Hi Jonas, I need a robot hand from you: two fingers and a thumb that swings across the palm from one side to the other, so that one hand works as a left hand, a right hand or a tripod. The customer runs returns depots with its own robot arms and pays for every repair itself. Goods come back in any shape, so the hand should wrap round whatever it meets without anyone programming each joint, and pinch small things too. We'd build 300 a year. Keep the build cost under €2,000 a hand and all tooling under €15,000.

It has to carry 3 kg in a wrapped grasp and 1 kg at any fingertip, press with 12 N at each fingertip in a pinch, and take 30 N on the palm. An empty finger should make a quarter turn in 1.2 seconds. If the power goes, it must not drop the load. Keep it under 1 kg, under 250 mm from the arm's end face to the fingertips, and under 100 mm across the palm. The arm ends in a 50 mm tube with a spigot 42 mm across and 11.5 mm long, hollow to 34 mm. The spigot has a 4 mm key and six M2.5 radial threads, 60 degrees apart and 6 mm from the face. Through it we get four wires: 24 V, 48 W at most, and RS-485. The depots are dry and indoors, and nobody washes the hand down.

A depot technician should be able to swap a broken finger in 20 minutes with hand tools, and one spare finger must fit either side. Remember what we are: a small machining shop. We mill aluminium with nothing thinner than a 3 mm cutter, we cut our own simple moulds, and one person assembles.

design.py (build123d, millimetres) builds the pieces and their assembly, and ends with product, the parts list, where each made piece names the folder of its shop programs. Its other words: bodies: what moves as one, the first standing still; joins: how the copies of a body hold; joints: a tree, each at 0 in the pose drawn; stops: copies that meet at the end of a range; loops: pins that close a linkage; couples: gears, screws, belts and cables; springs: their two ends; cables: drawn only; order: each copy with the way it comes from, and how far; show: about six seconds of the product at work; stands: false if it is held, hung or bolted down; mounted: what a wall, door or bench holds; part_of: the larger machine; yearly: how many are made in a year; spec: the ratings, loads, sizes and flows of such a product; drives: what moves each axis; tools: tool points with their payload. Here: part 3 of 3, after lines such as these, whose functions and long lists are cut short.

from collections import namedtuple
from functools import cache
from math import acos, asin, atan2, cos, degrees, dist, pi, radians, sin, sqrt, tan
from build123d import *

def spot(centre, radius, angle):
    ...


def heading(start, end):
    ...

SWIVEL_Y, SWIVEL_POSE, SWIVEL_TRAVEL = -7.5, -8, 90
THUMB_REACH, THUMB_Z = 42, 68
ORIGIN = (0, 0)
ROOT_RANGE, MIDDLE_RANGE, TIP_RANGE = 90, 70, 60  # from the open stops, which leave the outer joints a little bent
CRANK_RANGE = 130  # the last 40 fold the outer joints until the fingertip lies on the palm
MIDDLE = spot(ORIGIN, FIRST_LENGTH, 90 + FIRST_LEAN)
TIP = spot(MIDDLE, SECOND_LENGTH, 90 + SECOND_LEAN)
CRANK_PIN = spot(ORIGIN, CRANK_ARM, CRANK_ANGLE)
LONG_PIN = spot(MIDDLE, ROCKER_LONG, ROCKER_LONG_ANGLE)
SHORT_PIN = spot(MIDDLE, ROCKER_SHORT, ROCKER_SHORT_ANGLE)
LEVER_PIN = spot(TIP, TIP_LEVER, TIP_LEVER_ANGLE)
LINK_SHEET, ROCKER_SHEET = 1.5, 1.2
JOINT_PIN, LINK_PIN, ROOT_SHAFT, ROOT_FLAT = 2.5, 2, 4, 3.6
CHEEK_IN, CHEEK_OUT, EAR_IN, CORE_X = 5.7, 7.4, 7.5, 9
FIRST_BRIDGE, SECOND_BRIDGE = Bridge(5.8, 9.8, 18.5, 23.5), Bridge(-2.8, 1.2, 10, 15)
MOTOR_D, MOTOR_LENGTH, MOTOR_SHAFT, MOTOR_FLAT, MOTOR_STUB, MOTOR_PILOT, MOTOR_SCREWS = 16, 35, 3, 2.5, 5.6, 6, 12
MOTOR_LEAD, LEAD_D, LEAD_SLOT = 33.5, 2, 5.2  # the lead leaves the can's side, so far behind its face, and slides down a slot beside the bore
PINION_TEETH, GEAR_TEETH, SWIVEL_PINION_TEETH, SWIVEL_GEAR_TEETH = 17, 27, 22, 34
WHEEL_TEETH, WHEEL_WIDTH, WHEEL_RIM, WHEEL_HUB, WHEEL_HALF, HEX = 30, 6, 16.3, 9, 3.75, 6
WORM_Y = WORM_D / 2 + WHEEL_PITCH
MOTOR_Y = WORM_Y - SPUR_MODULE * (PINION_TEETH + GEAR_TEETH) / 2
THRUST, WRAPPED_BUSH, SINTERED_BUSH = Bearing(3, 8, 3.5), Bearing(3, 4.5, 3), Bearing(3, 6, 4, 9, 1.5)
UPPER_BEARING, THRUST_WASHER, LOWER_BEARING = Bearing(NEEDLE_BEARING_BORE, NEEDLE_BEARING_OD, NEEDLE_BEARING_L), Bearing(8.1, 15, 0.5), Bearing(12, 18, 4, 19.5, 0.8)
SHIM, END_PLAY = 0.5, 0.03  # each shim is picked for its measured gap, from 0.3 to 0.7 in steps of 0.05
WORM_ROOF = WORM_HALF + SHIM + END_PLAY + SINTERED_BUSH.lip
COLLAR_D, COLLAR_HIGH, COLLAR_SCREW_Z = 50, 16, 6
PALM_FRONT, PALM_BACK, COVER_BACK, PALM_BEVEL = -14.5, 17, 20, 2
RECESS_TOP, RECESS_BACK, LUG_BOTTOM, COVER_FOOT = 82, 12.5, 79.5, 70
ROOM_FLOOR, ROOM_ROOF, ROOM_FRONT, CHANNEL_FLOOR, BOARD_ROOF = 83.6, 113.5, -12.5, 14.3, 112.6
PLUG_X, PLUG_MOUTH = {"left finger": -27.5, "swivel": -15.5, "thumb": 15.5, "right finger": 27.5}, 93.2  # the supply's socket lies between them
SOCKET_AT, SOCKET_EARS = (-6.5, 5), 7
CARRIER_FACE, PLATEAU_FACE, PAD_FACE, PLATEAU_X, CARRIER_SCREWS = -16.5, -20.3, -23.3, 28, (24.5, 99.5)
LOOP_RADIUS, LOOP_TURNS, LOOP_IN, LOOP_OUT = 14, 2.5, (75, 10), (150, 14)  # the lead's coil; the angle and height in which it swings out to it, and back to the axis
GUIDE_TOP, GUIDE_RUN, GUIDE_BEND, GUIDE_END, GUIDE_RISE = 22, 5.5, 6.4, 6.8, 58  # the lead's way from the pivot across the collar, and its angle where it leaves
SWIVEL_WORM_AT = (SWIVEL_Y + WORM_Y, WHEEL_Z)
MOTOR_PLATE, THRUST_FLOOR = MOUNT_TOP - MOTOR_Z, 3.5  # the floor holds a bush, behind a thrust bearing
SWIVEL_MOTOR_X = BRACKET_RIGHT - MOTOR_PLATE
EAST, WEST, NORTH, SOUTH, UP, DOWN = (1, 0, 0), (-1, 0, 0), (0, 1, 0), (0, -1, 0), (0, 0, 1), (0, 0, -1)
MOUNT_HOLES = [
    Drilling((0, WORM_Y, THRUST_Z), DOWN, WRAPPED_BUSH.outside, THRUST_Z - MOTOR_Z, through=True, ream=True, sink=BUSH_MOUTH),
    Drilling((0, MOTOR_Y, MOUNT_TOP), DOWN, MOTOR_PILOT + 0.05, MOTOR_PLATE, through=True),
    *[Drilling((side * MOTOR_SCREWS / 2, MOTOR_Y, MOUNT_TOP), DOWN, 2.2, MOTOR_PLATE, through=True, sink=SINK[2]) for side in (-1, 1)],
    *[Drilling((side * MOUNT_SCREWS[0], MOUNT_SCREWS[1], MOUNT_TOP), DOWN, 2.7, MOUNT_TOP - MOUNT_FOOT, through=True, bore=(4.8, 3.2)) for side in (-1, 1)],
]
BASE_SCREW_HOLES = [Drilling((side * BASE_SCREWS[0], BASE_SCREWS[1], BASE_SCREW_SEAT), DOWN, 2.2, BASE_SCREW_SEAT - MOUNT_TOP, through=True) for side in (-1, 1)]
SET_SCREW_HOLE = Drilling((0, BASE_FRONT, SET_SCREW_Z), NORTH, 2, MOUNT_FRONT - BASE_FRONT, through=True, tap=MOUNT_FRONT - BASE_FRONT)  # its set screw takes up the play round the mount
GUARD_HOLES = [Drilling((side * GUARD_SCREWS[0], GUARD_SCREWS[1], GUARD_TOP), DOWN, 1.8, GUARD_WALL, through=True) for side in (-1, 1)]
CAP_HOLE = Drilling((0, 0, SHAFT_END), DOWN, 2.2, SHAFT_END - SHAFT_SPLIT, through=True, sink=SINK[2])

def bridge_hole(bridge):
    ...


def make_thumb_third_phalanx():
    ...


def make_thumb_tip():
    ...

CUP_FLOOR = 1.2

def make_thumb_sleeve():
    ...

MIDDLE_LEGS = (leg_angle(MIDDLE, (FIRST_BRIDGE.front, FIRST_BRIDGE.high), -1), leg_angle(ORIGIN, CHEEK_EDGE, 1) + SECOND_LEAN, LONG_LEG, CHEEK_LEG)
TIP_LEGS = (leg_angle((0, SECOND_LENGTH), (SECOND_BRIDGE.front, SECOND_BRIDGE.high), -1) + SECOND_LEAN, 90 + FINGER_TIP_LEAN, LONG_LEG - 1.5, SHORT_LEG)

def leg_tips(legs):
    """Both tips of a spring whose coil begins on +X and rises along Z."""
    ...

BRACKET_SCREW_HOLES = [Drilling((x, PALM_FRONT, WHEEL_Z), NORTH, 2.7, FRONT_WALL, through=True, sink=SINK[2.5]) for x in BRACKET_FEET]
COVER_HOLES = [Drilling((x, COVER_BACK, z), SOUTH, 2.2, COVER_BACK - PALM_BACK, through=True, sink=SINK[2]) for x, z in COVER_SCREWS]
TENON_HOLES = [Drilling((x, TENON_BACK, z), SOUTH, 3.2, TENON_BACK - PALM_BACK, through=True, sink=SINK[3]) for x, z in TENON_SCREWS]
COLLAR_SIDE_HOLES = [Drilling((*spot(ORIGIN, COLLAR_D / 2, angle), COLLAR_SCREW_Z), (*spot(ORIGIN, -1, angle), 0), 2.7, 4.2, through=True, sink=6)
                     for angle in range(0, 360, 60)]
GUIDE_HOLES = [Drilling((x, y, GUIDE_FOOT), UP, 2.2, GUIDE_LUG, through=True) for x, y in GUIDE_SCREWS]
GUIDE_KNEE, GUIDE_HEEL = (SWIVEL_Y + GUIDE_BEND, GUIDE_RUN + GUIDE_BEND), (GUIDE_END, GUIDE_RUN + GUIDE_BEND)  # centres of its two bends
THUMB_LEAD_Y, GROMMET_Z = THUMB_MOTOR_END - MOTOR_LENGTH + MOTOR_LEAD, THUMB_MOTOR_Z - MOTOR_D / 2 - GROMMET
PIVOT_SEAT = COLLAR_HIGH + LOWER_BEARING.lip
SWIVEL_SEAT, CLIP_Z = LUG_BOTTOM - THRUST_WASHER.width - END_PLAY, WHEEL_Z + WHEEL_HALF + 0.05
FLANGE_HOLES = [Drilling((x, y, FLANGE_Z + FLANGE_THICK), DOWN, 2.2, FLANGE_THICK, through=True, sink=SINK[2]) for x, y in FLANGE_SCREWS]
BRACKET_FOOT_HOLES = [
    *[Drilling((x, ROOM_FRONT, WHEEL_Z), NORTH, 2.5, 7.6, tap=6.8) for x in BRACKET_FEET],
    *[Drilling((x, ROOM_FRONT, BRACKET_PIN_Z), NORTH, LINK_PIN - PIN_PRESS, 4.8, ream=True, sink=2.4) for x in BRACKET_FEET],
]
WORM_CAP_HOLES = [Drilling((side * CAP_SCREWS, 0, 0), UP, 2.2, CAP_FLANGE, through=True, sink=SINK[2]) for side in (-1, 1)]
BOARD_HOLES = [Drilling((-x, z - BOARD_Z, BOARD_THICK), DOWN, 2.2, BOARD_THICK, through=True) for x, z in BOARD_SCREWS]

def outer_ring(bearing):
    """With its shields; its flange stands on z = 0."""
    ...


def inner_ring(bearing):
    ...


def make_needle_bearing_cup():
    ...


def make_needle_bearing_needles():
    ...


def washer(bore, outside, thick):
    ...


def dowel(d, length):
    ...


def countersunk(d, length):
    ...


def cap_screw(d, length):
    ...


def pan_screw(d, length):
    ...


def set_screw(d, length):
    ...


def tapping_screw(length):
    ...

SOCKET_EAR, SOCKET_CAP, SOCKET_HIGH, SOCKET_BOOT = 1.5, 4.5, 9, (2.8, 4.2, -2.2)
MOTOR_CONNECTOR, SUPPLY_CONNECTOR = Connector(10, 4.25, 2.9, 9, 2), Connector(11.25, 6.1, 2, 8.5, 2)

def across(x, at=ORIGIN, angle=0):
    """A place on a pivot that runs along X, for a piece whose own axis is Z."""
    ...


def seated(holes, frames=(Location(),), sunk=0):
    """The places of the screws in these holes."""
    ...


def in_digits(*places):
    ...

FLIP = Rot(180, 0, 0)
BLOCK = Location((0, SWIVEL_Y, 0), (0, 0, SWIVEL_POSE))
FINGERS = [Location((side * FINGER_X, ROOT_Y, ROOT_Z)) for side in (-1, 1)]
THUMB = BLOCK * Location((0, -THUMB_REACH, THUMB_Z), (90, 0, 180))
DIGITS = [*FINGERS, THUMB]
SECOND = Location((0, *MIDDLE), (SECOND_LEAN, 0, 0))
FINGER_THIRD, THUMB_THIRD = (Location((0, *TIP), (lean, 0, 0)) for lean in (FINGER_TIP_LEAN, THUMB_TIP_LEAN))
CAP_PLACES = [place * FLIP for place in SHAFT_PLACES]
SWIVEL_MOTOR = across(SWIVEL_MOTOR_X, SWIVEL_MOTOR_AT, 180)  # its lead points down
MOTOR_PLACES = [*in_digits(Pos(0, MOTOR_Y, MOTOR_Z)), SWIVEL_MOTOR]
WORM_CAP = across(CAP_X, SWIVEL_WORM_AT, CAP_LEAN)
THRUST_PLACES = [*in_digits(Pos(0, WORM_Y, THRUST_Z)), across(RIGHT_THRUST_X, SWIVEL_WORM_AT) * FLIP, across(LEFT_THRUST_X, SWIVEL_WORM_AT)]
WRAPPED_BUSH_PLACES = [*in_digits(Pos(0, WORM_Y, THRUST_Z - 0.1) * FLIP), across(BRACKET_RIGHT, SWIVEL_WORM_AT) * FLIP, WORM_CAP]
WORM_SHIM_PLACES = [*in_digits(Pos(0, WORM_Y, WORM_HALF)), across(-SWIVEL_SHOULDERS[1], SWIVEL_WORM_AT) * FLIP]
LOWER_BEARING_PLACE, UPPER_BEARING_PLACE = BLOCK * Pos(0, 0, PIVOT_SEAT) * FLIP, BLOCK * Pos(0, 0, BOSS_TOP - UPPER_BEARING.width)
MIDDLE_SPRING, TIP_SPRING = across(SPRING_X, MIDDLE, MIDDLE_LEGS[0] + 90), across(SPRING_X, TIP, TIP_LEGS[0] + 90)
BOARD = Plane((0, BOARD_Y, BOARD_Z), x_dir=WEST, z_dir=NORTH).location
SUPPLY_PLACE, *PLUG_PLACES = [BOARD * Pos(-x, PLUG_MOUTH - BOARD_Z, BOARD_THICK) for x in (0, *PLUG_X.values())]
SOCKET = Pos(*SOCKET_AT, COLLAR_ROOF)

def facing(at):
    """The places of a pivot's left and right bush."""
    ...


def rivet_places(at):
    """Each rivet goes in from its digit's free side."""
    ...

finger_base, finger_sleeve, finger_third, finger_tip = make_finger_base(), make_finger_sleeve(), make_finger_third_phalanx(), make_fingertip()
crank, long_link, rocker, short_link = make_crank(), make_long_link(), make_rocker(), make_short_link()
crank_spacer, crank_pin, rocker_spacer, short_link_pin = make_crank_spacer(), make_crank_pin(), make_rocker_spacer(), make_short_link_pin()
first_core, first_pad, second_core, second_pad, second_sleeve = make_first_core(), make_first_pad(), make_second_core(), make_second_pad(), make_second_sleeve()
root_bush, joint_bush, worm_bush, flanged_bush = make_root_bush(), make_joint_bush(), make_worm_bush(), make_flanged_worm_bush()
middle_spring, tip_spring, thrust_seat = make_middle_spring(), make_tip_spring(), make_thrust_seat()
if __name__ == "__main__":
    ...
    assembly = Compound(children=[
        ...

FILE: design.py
        *[place * short_link for place in in_digits(across(-LINK_SHEET / 2, SHORT_PIN, heading(SHORT_PIN, LEVER_PIN)))],  # Short link
        *[place * first_core for place in DIGITS],  # First core
        *[place * first_pad for place in DIGITS],  # First pad
        *[place * finger_sleeve for place in FINGERS],  # Finger sleeve
        THUMB * make_thumb_sleeve(),  # Thumb sleeve-1
        *[place * second_core for place in in_digits(SECOND)],  # Second core
        *[place * second_pad for place in in_digits(SECOND)],  # Second pad
        *[place * second_sleeve for place in in_digits(SECOND)],  # Second sleeve
        *[place * FINGER_THIRD * finger_third for place in FINGERS],  # Finger third phalanx
        *[place * FINGER_THIRD * finger_tip for place in FINGERS],  # Fingertip
        THUMB * THUMB_THIRD * make_thumb_third_phalanx(),  # Thumb third phalanx-1
        THUMB * THUMB_THIRD * make_thumb_tip(),  # Thumb tip-1
        *[place * root_bush for place in in_digits(*facing(ORIGIN))],  # Root bush
        *[place * joint_bush for place in in_digits(*facing(MIDDLE), *facing(TIP))],  # Joint bush
        *[place * middle_spring for place in in_digits(MIDDLE_SPRING)],  # Middle spring
        *[place * tip_spring for place in in_digits(TIP_SPRING)],  # Tip spring
        *[place * thrust_seat for place in THRUST_PLACES],  # Thrust bearing seat
        *[place * Pos(0, 0, THRUST.width - 1) * washer(THRUST.bore, THRUST.outside - 0.2, 1) for place in THRUST_PLACES],  # Thrust bearing runner
        *[place * worm_bush for place in WRAPPED_BUSH_PLACES],  # Worm bush
        *[place * flanged_bush for place in in_digits(Pos(0, WORM_Y, WORM_ROOF) * FLIP)],  # Flanged worm bush
        *[place * washer(THRUST.bore, 6, SHIM) for place in WORM_SHIM_PLACES],  # Worm shim
        BLOCK * Pos(0, 0, PIVOT_SEAT) * washer(LOWER_BEARING.bore, 14, SHIM),  # Pivot shim-1
        LOWER_BEARING_PLACE * outer_ring(LOWER_BEARING),  # Lower bearing outer ring-1
        LOWER_BEARING_PLACE * inner_ring(LOWER_BEARING),  # Lower bearing inner ring-1
        UPPER_BEARING_PLACE * make_needle_bearing_cup(),  # Upper bearing cup-1
        UPPER_BEARING_PLACE * make_needle_bearing_needles(),  # Upper bearing needles-1
        BLOCK * Pos(0, 0, SWIVEL_SEAT) * washer(*THRUST_WASHER[:3]),  # Thrust washer-1
        *[place * crank_spacer for place in in_digits(across(0, CRANK_PIN))],  # Crank spacer
        *[place * crank_pin for place in rivet_places(CRANK_PIN)],  # Crank pin
        *[place * rocker_spacer for place in in_digits(across(0, SHORT_PIN))],  # Rocker spacer
        *[place * short_link_pin for place in rivet_places(SHORT_PIN)],  # Short link pin
        *[place * dowel(LINK_PIN, 8) for place in in_digits(across(-4, LONG_PIN))],  # Long link pin
        *[place * dowel(LINK_PIN, 14) for place in in_digits(across(-7, LEVER_PIN))],  # Lever pin
        *[place * dowel(JOINT_PIN, 2 * CORE_X) for place in in_digits(across(-CORE_X, MIDDLE), across(-CORE_X, TIP))],  # Joint pin
        *[place * Pos(0, 0, -4.2) * dowel(LINK_PIN, 6) for place in seated(BRACKET_FOOT_HOLES[2:])],  # Bracket pin
        *[place * Pos(side * MOTOR_SCREWS / 2, 0, MOTOR_PLATE) * countersunk(2, 5) for place in MOTOR_PLACES for side in (-1, 1)],  # Motor screw
        *[place * cap_screw(2.5, 8) for place in seated(MOUNT_HOLES[-2:], DIGITS)],  # Mount screw
        *[place * cap_screw(2, 20) for place in seated(BASE_SCREW_HOLES, DIGITS)],  # Base screw
        *[place * set_screw(2, 4) for place in seated([SET_SCREW_HOLE], FINGERS, SET_SCREW_HOLE.depth - 4)],  # Base set screw
        *[place * pan_screw(1.6, 3) for place in seated(GUARD_HOLES, DIGITS)],  # Guard screw
        *[place * countersunk(2, 12) for place in seated([CAP_HOLE], CAP_PLACES)],  # Cap screw
        *[place * pan_screw(2, 5) for place in in_digits(*seated([bridge_hole(FIRST_BRIDGE)], sunk=-CUP_FLOOR), *seated([bridge_hole(SECOND_BRIDGE)], [SECOND], -CUP_FLOOR))],  # Sleeve screw
        *[place * countersunk(2, 6) for place in seated(FLANGE_HOLES, [BLOCK])],  # Flange screw
        *[place * countersunk(2.5, 8) for place in seated(BRACKET_SCREW_HOLES)],  # Bracket screw
        *[place * countersunk(2, 6) for place in seated(WORM_CAP_HOLES, [WORM_CAP])],  # Worm cap screw
        *[place * countersunk(2, 6) for place in seated(COVER_HOLES)],  # Cover screw
        *[place * pan_screw(2, 6) for place in seated(BOARD_HOLES, [BOARD])],  # Board screw
        *[place * pan_screw(2, 12) for place in seated(GUIDE_HOLES)],  # Guide screw
        *[SOCKET * Pos(side * SOCKET_EARS, 0, -SOCKET_EAR) * FLIP * pan_screw(2, 5) for side in (-1, 1)],  # Socket screw
        *[place * countersunk(3, 10) for place in seated(TENON_HOLES)],  # Tenon screw
        *[Pos(side * CARRIER_SCREWS[0], ROOM_FRONT, CARRIER_SCREWS[1]) * Rot(-90, 0, 0) * tapping_screw(6.5) for side in (-1, 1)],  # Carrier screw
        *[place * countersunk(2.5, 8) for place in seated(COLLAR_SIDE_HOLES, sunk=0.2)],  # Collar screw
    ])


# ======== The product

NAMES = ("left finger", "right finger", "thumb")
SPUR_RATIO = GEAR_TEETH / PINION_TEETH
LOWER_RINGS, UPPER_PARTS = ["Lower bearing outer ring-1", "Lower bearing inner ring-1"], ["Upper bearing cup-1", "Upper bearing needles-1"]


def point(frame, *at):
    return [round(value, 3) for value in (frame * Pos(*at)).position]


def way(frame, *direction):
    return [round(value, 4) for value in (frame * Pos(*direction)).position - frame.position]


def numbered(name, first, last):
    return [f"{name}-{number}" for number in range(first, last + 1)]


def put(copies, frame, direction, travel):
    return {"put": [copies] if isinstance(copies, str) else copies, "from": way(frame, *direction), "travel": travel}


def put_along(copies, frame, *moves):
    return {"put": [copies] if isinstance(copies, str) else copies, "path": [way(frame, *move) for move in moves]}


def thrust(number):
    return [f"Thrust bearing seat-{number}", f"Thrust bearing runner-{number}"]

def digit(k):
    """Bodies, joins, joints and order of assembly of digit k: 1 and 2 are the fingers, 3 is the thumb."""
    frame, name, thumb = DIGITS[k - 1], NAMES[k - 1], k == 3
    one, two = (lambda piece: f"{piece}-{k}"), (lambda piece: numbered(piece, 2 * k - 1, 2 * k))
    carrier = "thumb block" if thumb else "palm"
    base_copy, first_sleeve = ("Thumb base-1", "Thumb sleeve-1") if thumb else (one("Finger base"), one("Finger sleeve"))
    third, tip = ("Thumb third phalanx-1", "Thumb tip-1") if thumb else (one("Finger third phalanx"), one("Fingertip"))
    set_screws = [] if thumb else [one("Base set screw")]
    (middle_pin, tip_pin), sleeve_screws = two("Joint pin"), two("Sleeve screw")
    middle_bushes, tip_bushes = numbered("Joint bush", 4 * k - 3, 4 * k - 2), numbered("Joint bush", 4 * k - 1, 4 * k)
    second, last = frame * SECOND, frame * (THUMB_THIRD if thumb else FINGER_THIRD)
    head_side, cap_side = (WEST, EAST) if thumb else (EAST, WEST)
    free_side = WEST if k == 1 else EAST
    body = lambda part: f"{name} {part}"
    pivot = lambda at: {"at": point(frame, 0, *at), "axis": way(frame, *EAST)}
    spindle = lambda y: {"at": point(frame, 0, y, 0), "axis": way(frame, *UP)}
    hinge = lambda joint, on, moves, place, **more: {"name": body(joint), "type": "hinge", "on": on, "moves": body(moves), **place, **more}
    spring = lambda copy, place, legs, inner, outer: {"copy": one(copy), "from": [body(inner), point(frame * place, *leg_tips(legs)[0])], "to": [body(outer), point(frame * place, *leg_tips(legs)[1])]}
    bushed = lambda bushes, coil: [
        put_along(bushes[0], frame, (2, 0, 0), (0, -10, -10)),
        {"group": body(coil.lower()), "steps": [{"put": [bushes[1]]}, put(one(coil), frame, WEST, 8)]}, put_along("@" + body(coil.lower()), frame, (-2, 0, 0), (0, 3, -20))]
    closed = lambda straight: {body("root"): ROOT_RANGE, body(straight): 0}
    return {
        "fixed": [base_copy, *map(one, ("Motor mount", "Gear motor", "Gear guard", "Thrust bearing seat", "Worm bush", "Flanged worm bush")), *set_screws,
                  *[copy for piece in ("Motor screw", "Mount screw", "Base screw", "Guard screw", "Root bush") for copy in two(piece)]],
        "bodies": {
            body("rotor"): [one("Motor shaft"), one("Pinion")],
            body("worm"): [*map(one, ("Worm", "Spur gear", "Thrust bearing runner", "Worm shim"))],
            body("crank"): [*map(one, ("Root shaft", "Root hub", "Worm wheel", "Shaft cap", "Cap screw", "Crank spacer", "Crank pin")), *two("Crank")],
            body("first phalanx"): [one("First core"), one("First pad"), first_sleeve, sleeve_screws[0], middle_pin],
            body("second phalanx"): [*map(one, ("Second core", "Second pad", "Second sleeve", "Middle spring")), *middle_bushes, sleeve_screws[1], tip_pin],
            body("third phalanx"): [third, tip, one("Lever pin"), *tip_bushes, one("Tip spring")],
            body("long link"): [*two("Long link"), one("Long link pin")],
            body("rocker"): [*two("Rocker"), one("Rocker spacer"), one("Short link pin")],
            body("short link"): [one("Short link")],
        },
        "joins": [
            *[[a, b, "press"] for a, b in (
                (one("Spur gear"), one("Worm")), (one("Worm bush"), one("Motor mount")), *[(copy, base_copy) for copy in (one("Flanged worm bush"), *two("Root bush"))],
                *[(copy, one("Second core")) for copy in middle_bushes], *[(copy, third) for copy in tip_bushes],
                *[(one("Long link pin"), plate) for plate in two("Long link")], (one("Lever pin"), third), (middle_pin, one("First core")), (tip_pin, one("Second core")))],
            *[[one(pin), plate, "stake"] for pin, plates in (("Crank pin", "Crank"), ("Short link pin", "Rocker")) for plate in two(plates)],
            *[[copy, one("Root hub"), "glue"] for copy in (one("Worm wheel"), *two("Crank"))],  # retaining compound takes up the hexagon's play
            [one("Pinion"), one("Motor shaft"), "glue"], [one("First pad"), one("First core"), "glue"], [one("Second pad"), one("Second core"), "glue"], [tip, third, "glue"],
        ],
        "joints": [
            # The crank's whole travel. The first phalanx lands on the base at ROOT_RANGE; from there on the crank folds the outer joints
            hinge("root", carrier, "crank", pivot(ORIGIN), range=[0, CRANK_RANGE]),
            hinge("knuckle", body("crank"), "first phalanx", pivot(ORIGIN)),
            hinge("middle", body("first phalanx"), "second phalanx", pivot(MIDDLE), range=[0, MIDDLE_RANGE], after=closed("tip")),
            hinge("tip", body("second phalanx"), "third phalanx", pivot(TIP), range=[0, TIP_RANGE], after=closed("middle")),
            hinge("crank pin", body("crank"), "long link", pivot(CRANK_PIN)),
            hinge("rocker pivot", body("first phalanx"), "rocker", pivot(MIDDLE)),
            hinge("short link pin", body("rocker"), "short link", pivot(SHORT_PIN)),
            hinge("worm shaft", carrier, "worm", spindle(WORM_Y)),
            hinge("motor", carrier, "rotor", spindle(MOTOR_Y)),
        ],
        "stops": [{"joint": body(joint), "at": at, "between": between} for joint, full, between in (
            ("middle", MIDDLE_RANGE, [one("Second core"), one("First core")]), ("tip", TIP_RANGE, [third, one("Second core")])) for at in (0, full)],
        "loops": [{"between": [body("long link"), body("rocker")], **pivot(LONG_PIN)}, {"between": [body("short link"), body("third phalanx")], **pivot(LEVER_PIN)}],
        "couples": [{"follows": body("worm shaft"), "drive": body("root"), "ratio": -WHEEL_TEETH, "between": [one("Worm"), one("Worm wheel")]},
                    {"follows": body("motor"), "drive": body("worm shaft"), "ratio": -SPUR_RATIO, "between": [one("Pinion"), one("Spur gear")]}],
        "springs": [spring("Middle spring", MIDDLE_SPRING, MIDDLE_LEGS, "first phalanx", "second phalanx"), spring("Tip spring", TIP_SPRING, TIP_LEGS, "second phalanx", "third phalanx")],
        "drives": [{"joint": body("root"), "by": [one("Gear motor"), one("Motor shaft")], "rated": 1.15, "peak": 1.5, "speed": 92}],
        "tools": [{"on": tip, "at": point(last, 0, -10, 24), "payload_kg": 1}],
        "motor": [
            {"group": body("drive"), "steps": [
                {"put": [one("Motor mount")]}, put(one("Worm bush"), frame, UP, 10), put([one("Gear motor"), one("Motor shaft")], frame, DOWN, 15),
                put(two("Motor screw"), frame, UP, 10), put(one("Pinion"), frame, UP, 10)]},
            put("@" + body("drive"), frame, UP, 45), put(two("Mount screw"), frame, UP, 15),
        ],
        "order": [
            put(thrust(k), frame, UP, 10),
            {"group": body("worm"), "steps": [{"put": [one("Worm")]}, put(one("Spur gear"), frame, DOWN, 12), put(one("Worm shim"), frame, UP, 10)]},
            put("@" + body("worm"), frame, UP, 15),
            {"group": body("base"), "steps": [
                {"put": [base_copy]}, put(one("Flanged worm bush"), frame, DOWN, 30), put(two("Root bush")[0], frame, WEST, 10), put(two("Root bush")[1], frame, EAST, 10)]},
            put("@" + body("base"), frame, UP, 35), *[put(copy, frame, SOUTH, 10) for copy in set_screws], put(two("Base screw"), frame, UP, 35),
            {"group": body("wheel"), "steps": [
                {"put": [one("Root hub")]}, put(one("Worm wheel"), frame, EAST, 12), put(two("Crank")[0], frame, WEST, 10), put(one("Gear guard"), frame, EAST, 15), put(two("Crank")[1], frame, EAST, 10)]},
            put_along("@" + body("wheel"), frame, (0, -1.5, 0), (0, -20, 20)), put(two("Guard screw"), frame, UP, 10),
            put_along(one("First core"), frame, (0, -3, 3), (0, -10, 25)),
            put(one("Root shaft"), frame, head_side, 25), put(one("Shaft cap"), frame, cap_side, 12), put(one("Cap screw"), frame, cap_side, 15),
            {"group": body("links"), "steps": [
                {"put": [two("Long link")[0]]}, *[put(copy, frame, EAST, 5) for copy in (*two("Rocker"), two("Long link")[1])], put(one("Long link pin"), frame, EAST, 12),
                put(one("Crank spacer"), frame, EAST, 12)]},
            {"group": body("second"), "steps": [
                {"put": [one("Second core")]}, *bushed(middle_bushes, "Middle spring"), put("@" + body("links"), frame, SOUTH, 25)]},
            # Each spring's free leg is held wound, through the core's open back, until it lies in front of its bridge
            put("@" + body("second"), frame, (0, *spot(ORIGIN, 1, 74)), 40), put(middle_pin, frame, free_side, 22), put(one("Crank pin"), frame, free_side, 20),
            {"group": body("third"), "steps": [
                {"put": [third]}, *bushed(tip_bushes, "Tip spring"), put(one("Short link"), frame, SOUTH, 15), put(one("Lever pin"), frame, EAST, 20),
                put(one("Rocker spacer"), frame, EAST, 10)]},
            put("@" + body("third"), frame, (0, *spot(ORIGIN, 1, 101)), 40), put(tip_pin, frame, free_side, 22), put(one("Short link pin"), frame, free_side, 15),
            put(first_sleeve, frame, (0, 0.8, 0.6), 35), put(sleeve_screws[0], frame, NORTH, 15),
            put(one("Second sleeve"), second, NORTH, 25), put(sleeve_screws[1], second, NORTH, 12),
            put(one("First pad"), frame, SOUTH, 6), put(one("Second pad"), second, SOUTH, 6), put(tip, last, SOUTH, 12),
        ],
    }


DIGIT_DATA = [digit(k) for k in (1, 2, 3)]
WORLD = Location()


def of_digits(key):
    return [item for data in DIGIT_DATA for item in data[key]]


def made(material, finish, *names, **more):
    return {name: {"folder": name.lower().replace(" ", "_"), "material": material, "finish": finish, **more} for name in names}


def bought(standard, *names, **more):
    return {name: {"bought": standard, **more} for name in names}


def ball_bearing(standard, grams, *parts):
    return bought(standard, *parts, material="bearing steel 100Cr6", finish="steel", grams=grams / 2)


def hard_pin(size, name):
    return bought(f"hardened dowel pin DIN 6325 {size}", name, material="bearing steel 100Cr6", finish="steel")


def lead(*points):
    return {"d": LEAD_D, "finish": "black rubber", "through": [list(entry) for entry in points]}


def motor_lead(body, place):
    return (body, point(place, 0, MOTOR_D / 2, -MOTOR_LEAD), way(place, *NORTH))


def plug(place, connector=MOTOR_CONNECTOR):
    return ("palm", point(place, 0, -connector.out, connector.high / 2), UP)


def in_channel(side, z):
    return ("palm", [side * 1.2, (CHANNEL_FLOOR + PALM_BACK) / 2, z], UP)


def in_guide(centre, angle):
    return ("palm", point(WORLD, 0, *spot(centre, GUIDE_BEND, angle)), way(WORLD, 0, *spot(ORIGIN, 1, angle + 90)))


def in_loop(stage):
    """The thumb's lead leaves its grommet at stage 0, lies in its coil from 1 to 2, and enters its guide at 3."""
    def place(stage):
        swing, wind, back = (min(max(stage - k, 0), 1) for k in range(3))
        radius = THUMB_LEAD_Y + (LOOP_RADIUS - THUMB_LEAD_Y) * sin(swing * pi / 2) ** 2 - LOOP_RADIUS * sin(back * pi / 2) ** 2
        angle = 90 + LOOP_IN[0] * (1 - cos(swing * pi / 2)) + 360 * LOOP_TURNS * wind + LOOP_OUT[0] * back
        drop = LOOP_IN[1] * swing * (2 - swing) + (GROMMET_Z - GUIDE_TOP - LOOP_IN[1] - LOOP_OUT[1]) * wind + LOOP_OUT[1] * back ** 2
        return Vector(*spot(ORIGIN, radius, angle), GROMMET_Z - drop)
    return ("thumb block", point(BLOCK, *place(stage)), way(BLOCK, *(place(stage + 1e-4) - place(stage)).normalized()))


ANODISED, BLACK, RUBBER = "#232325 anodised aluminium", "#232325 plastic", "#2e2e30 rubber"
MOTOR = "brushless planetary gear motor 16 mm, 24 V 8 W, 25:1, 0.086 N m, 750 rpm free, with magnetic UVW encoder"
NEEDLE_BEARING = "drawn cup needle bearing HK0808, 8 x 12 x 8"
PLUGS = dict(zip(PLUG_X, PLUG_PLACES))
CONNECTORS = [("Supply socket-1", "Supply plug-1"), *zip(numbered("Motor socket", 1, 4), numbered("Motor plug", 1, 4))]
SWIVEL_RANGE = [-SWIVEL_TRAVEL - SWIVEL_POSE, SWIVEL_TRAVEL - SWIVEL_POSE]
posed = lambda name, *angles: {f"{name} {joint}": angle for joint, angle in zip(("root", "middle", "tip"), angles)}
grasp = lambda finger, thumb: {**posed("left finger", *finger), **posed("right finger", *finger), **posed("thumb", *thumb)}

product = {
    "name": "Three-finger adaptive hand",
    "yearly": 300,
    "pieces": {
        **made("aluminium 6061-T6", ANODISED, "Palm frame", "Back cover", "Thumb block", "Finger base", "Thumb base", "Motor mount"),
        **made("aluminium 7075-T6", ANODISED, "Second core", "Finger third phalanx", "Thumb third phalanx", "Gear guard"),
        **made("aluminium 7075-T6", "aluminium", "First core"),
        **made("aluminium 6061-T6", "aluminium", "Collar", "Swivel bracket", "Worm cap"),
        **made("aluminium 7075-T6", "aluminium", "Block foot"),
        **made("PC-ABS", BLACK, "Finger sleeve", "Thumb sleeve", "Second sleeve"),
        **made("ABS", BLACK, "Pad carrier", "Lead guide"),
        **made("phenolic laminate", "brown plastic", "Board insulator"),
        **made("rubber NBR", RUBBER, "Palm pad", "First pad", "Second pad", "Fingertip", "Thumb tip", "Lead grommet"),
        **made("stainless spring steel 301", "stainless steel", "Crank", "Long link", "Rocker", "Short link"),
        **made("stainless steel 420", "stainless steel", "Crank spacer", "Rocker spacer"),
        **made("stainless steel 304", "stainless steel", "Crank pin", "Short link pin", set=True),
        **made("stainless steel 303", "stainless steel", "Root hub"),
        **made("alloy steel 42CrMo4", "blackened steel", "Root shaft", "Shaft cap"),
        **made("case-hardening steel 16MnCr5", "blackened steel", "Swivel shaft"),
        **made("alloy steel 42CrMo4", "steel", "Pinion", "Spur gear", "Swivel gear", "Swivel pinion", "Worm", "Swivel worm"),
        **made("phosphor bronze", "bronze", "Root bush", "Joint bush"),  # CuSn8, drawn hard
        **made("stainless spring steel 301", "stainless steel", "Middle spring", "Tip spring"),
        **made("FR4", "green plastic", "Control board"),
        **bought(MOTOR, "Gear motor", finish="steel", grams=32,
                 threads=[{"male": False, "d": 2, "pitch": 0.4, "from": [side * MOTOR_SCREWS / 2, 0, 0], "to": [side * MOTOR_SCREWS / 2, 0, -3.5]} for side in (-1, 1)]),
        **bought(MOTOR, "Motor shaft", finish="steel", grams=0.6),
        **bought("throated worm wheel, module 0.5, 30 teeth, for a right-hand worm of 10, hexagon bore 6", "Worm wheel", material="bronze CuSn12", finish="bronze", grams=8.4),
        **ball_bearing("thrust ball bearing F3-8M 3x8x3.5, 590 N static", 0.8, "Thrust bearing seat", "Thrust bearing runner"),
        **ball_bearing("flanged ball bearing F6701ZZ 12x18x4", 3.2, "Lower bearing outer ring", "Lower bearing inner ring"),
        **bought(NEEDLE_BEARING, "Upper bearing cup", material="case-hardened sheet steel", finish="steel", grams=1.49),
        **bought(NEEDLE_BEARING, "Upper bearing needles", material="bearing steel 100Cr6 needles in a steel cage", finish="steel", grams=1.22),
        **bought("polymer thrust washer 8 x 15 x 0.5", "Thrust washer", material="acetal (POM)", finish="dark grey plastic", grams=0.1),
        **bought("wrapped composite bush 3 x 4.5 x 3", "Worm bush", material="mild steel strip with sintered bronze and PTFE lining", finish="tin-plated steel", grams=0.2),
        **bought("flanged sintered bush 3 x 6 x 4, flange 9 x 1.5", "Flanged worm bush", material="sintered bronze SINT-A50, oil-soaked", finish="bronze", grams=0.9),
        **bought("shim ring 3 x 6 x 0.5, steel, DIN 988", "Worm shim", material="steel", finish="steel"),
        **bought("shim ring 12 x 14 x 0.5, steel", "Pivot shim", material="steel", finish="steel"),
        **bought("keyed panel socket with a moulded-on lead, 4 poles, 48 V 3 A", "Wrist socket", finish="black plastic", material="PBT-GF30", grams=1),
        **bought("JST SH header SM08B-SRSS-TB, 8 poles, 50 V 1 A", "Motor socket", finish="white plastic", material="PA6-GF30", grams=0.15),
        **bought("JST SH plug SHR-08V-S, 8 poles, 50 V 1 A", "Motor plug", finish="white plastic", material="PBT-GF30", grams=0.1),
        **bought("Molex Pico-Lock header 504050-0491, 4 poles, 150 V 3 A", "Supply socket", finish="black plastic", material="PA6-GF30", grams=0.2),
        **bought("Molex Pico-Lock plug 504051-0401, 4 poles, 150 V 3 A", "Supply plug", finish="black plastic", material="PBT-GF30", grams=0.1),
        **bought("DIN6799 3.2", "Wheel clip"),
        **hard_pin("2x8", "Long link pin"), **hard_pin("2x14", "Lever pin"), **hard_pin("2.5x18", "Joint pin"), **bought("ISO2338 2x6", "Bracket pin"),
        # All machine screws have a locking patch
        **bought("ISO10642 M2x5", "Motor screw", finish="blackened steel"), **bought("ISO10642 M2x12", "Cap screw", finish="blackened steel"),
        **bought("ISO10642 M2x6", "Flange screw", "Worm cap screw", "Cover screw", finish="blackened steel"),
        **bought("ISO7045 M2x5", "Sleeve screw", "Socket screw", finish="blackened steel"),
        **bought("ISO7045 M2x6", "Board screw", finish="blackened steel"), **bought("ISO7045 M2x12", "Guide screw", finish="blackened steel"),
        **bought("ISO7045 M1.6x3", "Guard screw", finish="blackened steel"),
        **bought("ISO4762 M2x20", "Base screw", finish="blackened steel"), **bought("ISO4026 M2x4", "Base set screw", finish="blackened steel"),
        **bought("ISO4762 M2.5x8", "Mount screw"), **bought("TAPPING 2.2x6.5", "Carrier screw"),
        **bought("ISO10642 M2.5x8", "Bracket screw", finish="blackened steel"), **bought("ISO10642 M3x10", "Tenon screw", finish="blackened steel"),
        **bought("ISO10642 M2.5x8", "Collar screw", finish="blackened steel", hosted=True),
    },
    "bodies": {
        "palm": ["Palm frame-1"],
        "thumb block": ["Thumb block-1", "Block foot-1", "Pivot shim-1", "Swivel shaft-1", "Worm wheel-4", "Wheel clip-1", *numbered("Flange screw", 1, 4),
                        "Lower bearing inner ring-1", "Upper bearing needles-1", "Thrust washer-1", "Lead grommet-1", *DIGIT_DATA[2]["fixed"]],
        "swivel worm": ["Swivel worm-1", "Swivel gear-1", "Worm shim-4", *numbered("Thrust bearing runner", 4, 5)],
        "swivel rotor": ["Motor shaft-4", "Swivel pinion-1"],
        **{name: copies for data in DIGIT_DATA for name, copies in data["bodies"].items()},
    },
    "joins": [
        *[[a, b, "press"] for a, b in (
            ("Block foot-1", "Thumb block-1"), ("Swivel gear-1", "Swivel worm-1"), ("Bracket pin-1", "Swivel bracket-1"), ("Bracket pin-2", "Swivel bracket-1"),
            *zip(LOWER_RINGS, ("Collar-1", "Block foot-1")), ("Upper bearing cup-1", "Palm frame-1"), ("Lead grommet-1", "Thumb block-1"),
            ("Worm bush-4", "Swivel bracket-1"), ("Worm bush-5", "Worm cap-1"), *[(copy, socket) for socket, copy in CONNECTORS])],
        *[[socket, "Control board-1", "solder"] for socket, _ in CONNECTORS],
        ["Worm wheel-4", "Swivel shaft-1", "glue"],  # retaining compound takes up the hexagon's play
        ["Wheel clip-1", "Swivel shaft-1", "snap"], ["Swivel pinion-1", "Motor shaft-4", "glue"], ["Palm pad-1", "Pad carrier-1", "glue"], *of_digits("joins"),
    ],
    "joints": [
        {"name": "swivel", "type": "hinge", "on": "palm", "moves": "thumb block", "at": [0, SWIVEL_Y, THUMB_Z], "axis": UP, "range": SWIVEL_RANGE},
        {"name": "swivel worm shaft", "type": "hinge", "on": "palm", "moves": "swivel worm", "at": [0, *SWIVEL_WORM_AT], "axis": WEST},
        {"name": "swivel motor", "type": "hinge", "on": "palm", "moves": "swivel rotor", "at": point(SWIVEL_MOTOR, 0, 0, 0), "axis": WEST},
        *of_digits("joints"),
    ],
    "stops": [*[{"joint": "swivel", "at": end, "between": ["Thumb block-1", "Palm frame-1"]} for end in SWIVEL_RANGE], *of_digits("stops")],
    "loops": of_digits("loops"),
    "couples": [
        {"follows": "swivel worm shaft", "drive": "swivel", "ratio": -WHEEL_TEETH, "between": ["Swivel worm-1", "Worm wheel-4"]},
        {"follows": "swivel motor", "drive": "swivel worm shaft", "ratio": -SWIVEL_GEAR_TEETH / SWIVEL_PINION_TEETH, "between": ["Swivel pinion-1", "Swivel gear-1"]},
        *of_digits("couples"),
    ],
    "springs": of_digits("springs"),
    # The gear motor gives 0.086 N m rated, and 0.11 at the board's current limit, when a worm's thrust is 200 N. Speeds are those without load.
    # The spur stage is 0.95 efficient; the worm stage with its bushes 0.31, and self-locking in place of a brake.
    "drives": [{"joint": "swivel", "by": ["Gear motor-4", "Motor shaft-4"], "rated": 1.15, "peak": 1.45, "speed": 95}, *of_digits("drives")],
    "tools": [{"on": "Palm pad-1", "at": [0, PAD_FACE, CARRIER_SCREWS[1]], "payload_kg": 3}, *of_digits("tools")],
    # Rails: 24 V, 2 A peak, from the arm through the wrist socket and the wrist lead to J1, fuse F1 and the reverse diode D1;
    #   3.3 V, 0.15 A, from the step-down converter U1, for the controller U2, the RS-485 transceiver U3 and the four encoders.
    # Motors, 0.5 A peak each and 1.9 A together, with their encoders on the same eight-core lead: left finger U4 and J2; swivel U5 and J3; thumb U6 and J4; right finger U7 and J5.
    # There is no brake, fan or stop button: the worms hold the grip, and the arm's stop circuit cuts the 24 V.
    # When the supply falls the controller stops the motors and, on the charge of C2, stores their counts. Each axis is homed once, on a stop, at a fifth of its current.
    # Every lead is laid in with its plug on: the thumb's passes the block's foot and the collar before these are fitted.
    # It is gripped by its grommet and by its guide; between them it lies in a loose coil, which takes the swivel's travel by winding up and down.
    "cables": [
        lead(("palm", point(SOCKET, *SOCKET_BOOT), NORTH), in_channel(-1, COLLAR_HIGH), in_channel(-1, COVER_FOOT), plug(SUPPLY_PLACE, SUPPLY_CONNECTOR)),
        *[lead(motor_lead("palm", place), ("palm", [PLUG_X[name], 10.9, ROOM_FLOOR + 1.6], NORTH), plug(PLUGS[name])) for name, place in zip(NAMES[:2], MOTOR_PLACES)],
        lead(motor_lead("palm", SWIVEL_MOTOR), ("palm", [SWIVEL_MOTOR_X - MOTOR_LEAD, 5, ROOM_FLOOR + 1.6], NORTH), ("palm", [-17.5, 10.9, ROOM_FLOOR + 1.6], NORTH), plug(PLUGS["swivel"])),
        lead(motor_lead("thumb block", MOTOR_PLACES[2]), *[in_loop(stage + k / count) for stage, count in enumerate((5, 15, 5)) for k in range(count)], ("palm", [0, SWIVEL_Y, GUIDE_TOP], DOWN),
             in_guide(GUIDE_KNEE, 180), in_guide(GUIDE_KNEE, 225), in_guide(GUIDE_KNEE, 270), in_guide(GUIDE_HEEL, 270), in_guide(GUIDE_HEEL, 270 + GUIDE_RISE),
             in_channel(1, COLLAR_HIGH + 1), in_channel(1, COVER_FOOT - 8), ("palm", [PLUG_X["thumb"] - 2, 16.5, RECESS_TOP - 1], [0.5, 0, 1]), plug(PLUGS["thumb"])),
    ],
    "order": [
        {"put": ["Palm frame-1"]}, put(UPPER_PARTS, WORLD, DOWN, 12),
        {"group": "block", "steps": [
            {"put": ["Thumb block-1"]}, *DIGIT_DATA[2]["motor"], put("Lead grommet-1", WORLD, DOWN, 45), put("Block foot-1", WORLD, DOWN, 12),
            put("Swivel shaft-1", WORLD, UP, 10), put(numbered("Flange screw", 1, 4), WORLD, UP, 10), put("Thrust washer-1", WORLD, UP, 25)]},
        put_along("@block", WORLD, (0, 0, -22), (0, -60, 0)),
        put_along("Worm wheel-4", WORLD, (0, 0, 10), (0, 40, 0)), put("Wheel clip-1", BLOCK, NORTH, 40), put("Pivot shim-1", WORLD, DOWN, 10),
        {"group": "collar", "steps": [
            {"put": ["Collar-1"]}, put(LOWER_RINGS, WORLD, UP, 10), put("Wrist socket-1", WORLD, DOWN, 15), put(numbered("Socket screw", 1, 2), WORLD, DOWN, 18)]},
        put("@collar", WORLD, DOWN, 25), put(numbered("Tenon screw", 1, 4), WORLD, NORTH, 15),
        put("Lead guide-1", WORLD, DOWN, 25), put(numbered("Guide screw", 1, 2), WORLD, DOWN, 20),
        {"group": "swivel drive", "steps": [
            {"put": ["Swivel bracket-1"]}, put(numbered("Bracket pin", 1, 2), WORLD, SOUTH, 10), put("Worm bush-4", WORLD, EAST, 10),
            {"group": "swivel worm", "steps": [{"put": ["Swivel worm-1"]}, put(thrust(4), WORLD, EAST, 15), put("Worm shim-4", WORLD, WEST, 10), put(thrust(5), WORLD, WEST, 10)]},
            put("@swivel worm", WORLD, WEST, 40),
            {"group": "worm cap", "steps": [{"put": ["Worm cap-1"]}, put("Worm bush-5", WORLD, WEST, 10)]},
            put("@worm cap", WORLD, WEST, 12), put(numbered("Worm cap screw", 1, 2), WORLD, WEST, 10), put("Swivel gear-1", WORLD, EAST, 10),
            put(["Gear motor-4", "Motor shaft-4"], WORLD, WEST, 45), put(numbered("Motor screw", 7, 8), WORLD, EAST, 10), put("Swivel pinion-1", WORLD, EAST, 10)]},
        put("@swivel drive", WORLD, NORTH, 40), put(numbered("Bracket screw", 1, 2), WORLD, SOUTH, 10),
        put("Pad carrier-1", WORLD, SOUTH, 10), put(numbered("Carrier screw", 1, 2), WORLD, NORTH, 40),
        # The right finger first: its cap screw faces the place of the left one
        *DIGIT_DATA[1]["motor"], *DIGIT_DATA[1]["order"], *DIGIT_DATA[0]["motor"], *DIGIT_DATA[0]["order"], *DIGIT_DATA[2]["order"],
        put("Board insulator-1", WORLD, NORTH, 15),
        {"group": "board", "steps": [{"put": ["Control board-1"]}, put([socket for socket, _ in CONNECTORS], WORLD, NORTH, 5)]},
        put("@board", WORLD, NORTH, 15), put(numbered("Board screw", 1, 2), WORLD, NORTH, 15), put_along([copy for _, copy in CONNECTORS], WORLD, (0, 0, -5), (0, 10, 0)),
        put("Back cover-1", WORLD, NORTH, 10), put(numbered("Cover screw", 1, 6), WORLD, NORTH, 10), put("Palm pad-1", WORLD, SOUTH, 10),
        *[put(f"Collar screw-{k + 1}", WORLD, -Vector(hole.way), 10) for k, hole in enumerate(COLLAR_SIDE_HOLES)],
    ],
    "show": [
        {"move": {"swivel": SWIVEL_RANGE[0]}, "seconds": 0.9},
        {"move": {"swivel": SWIVEL_RANGE[1]}, "seconds": 1.9},
        {"move": {"swivel": -SWIVEL_POSE}, "seconds": 1},
        {"move": grasp((56, 0, 0), (47, 0, 0)), "seconds": 0.7},
        {"move": grasp((85, 0, 0), (35, 0, 0)), "seconds": 0.4},
        {"move": grasp((120, 50, 40), (64, 45, 30)), "seconds": 0.7},
        {"move": {"swivel": 0, **grasp((0, 0, 0), (0, 0, 0))}, "seconds": 1.4},
    ],
    "stands": False,
    "mounted": ["Collar-1"],
    "part_of": "robot arm",
    "spec": {
        "grams": 750,
        "volts": 24, "watts": 48,
        "loads": [{"on": tool["on"], "newtons": 12, "at": tool["at"], "way": way(frame * FINGER_THIRD, *NORTH)} for tool, frame in zip(of_digits("tools"), DIGITS)]
        + [{"on": "Palm pad-1", "newtons": 30, "way": NORTH}],
    },
}
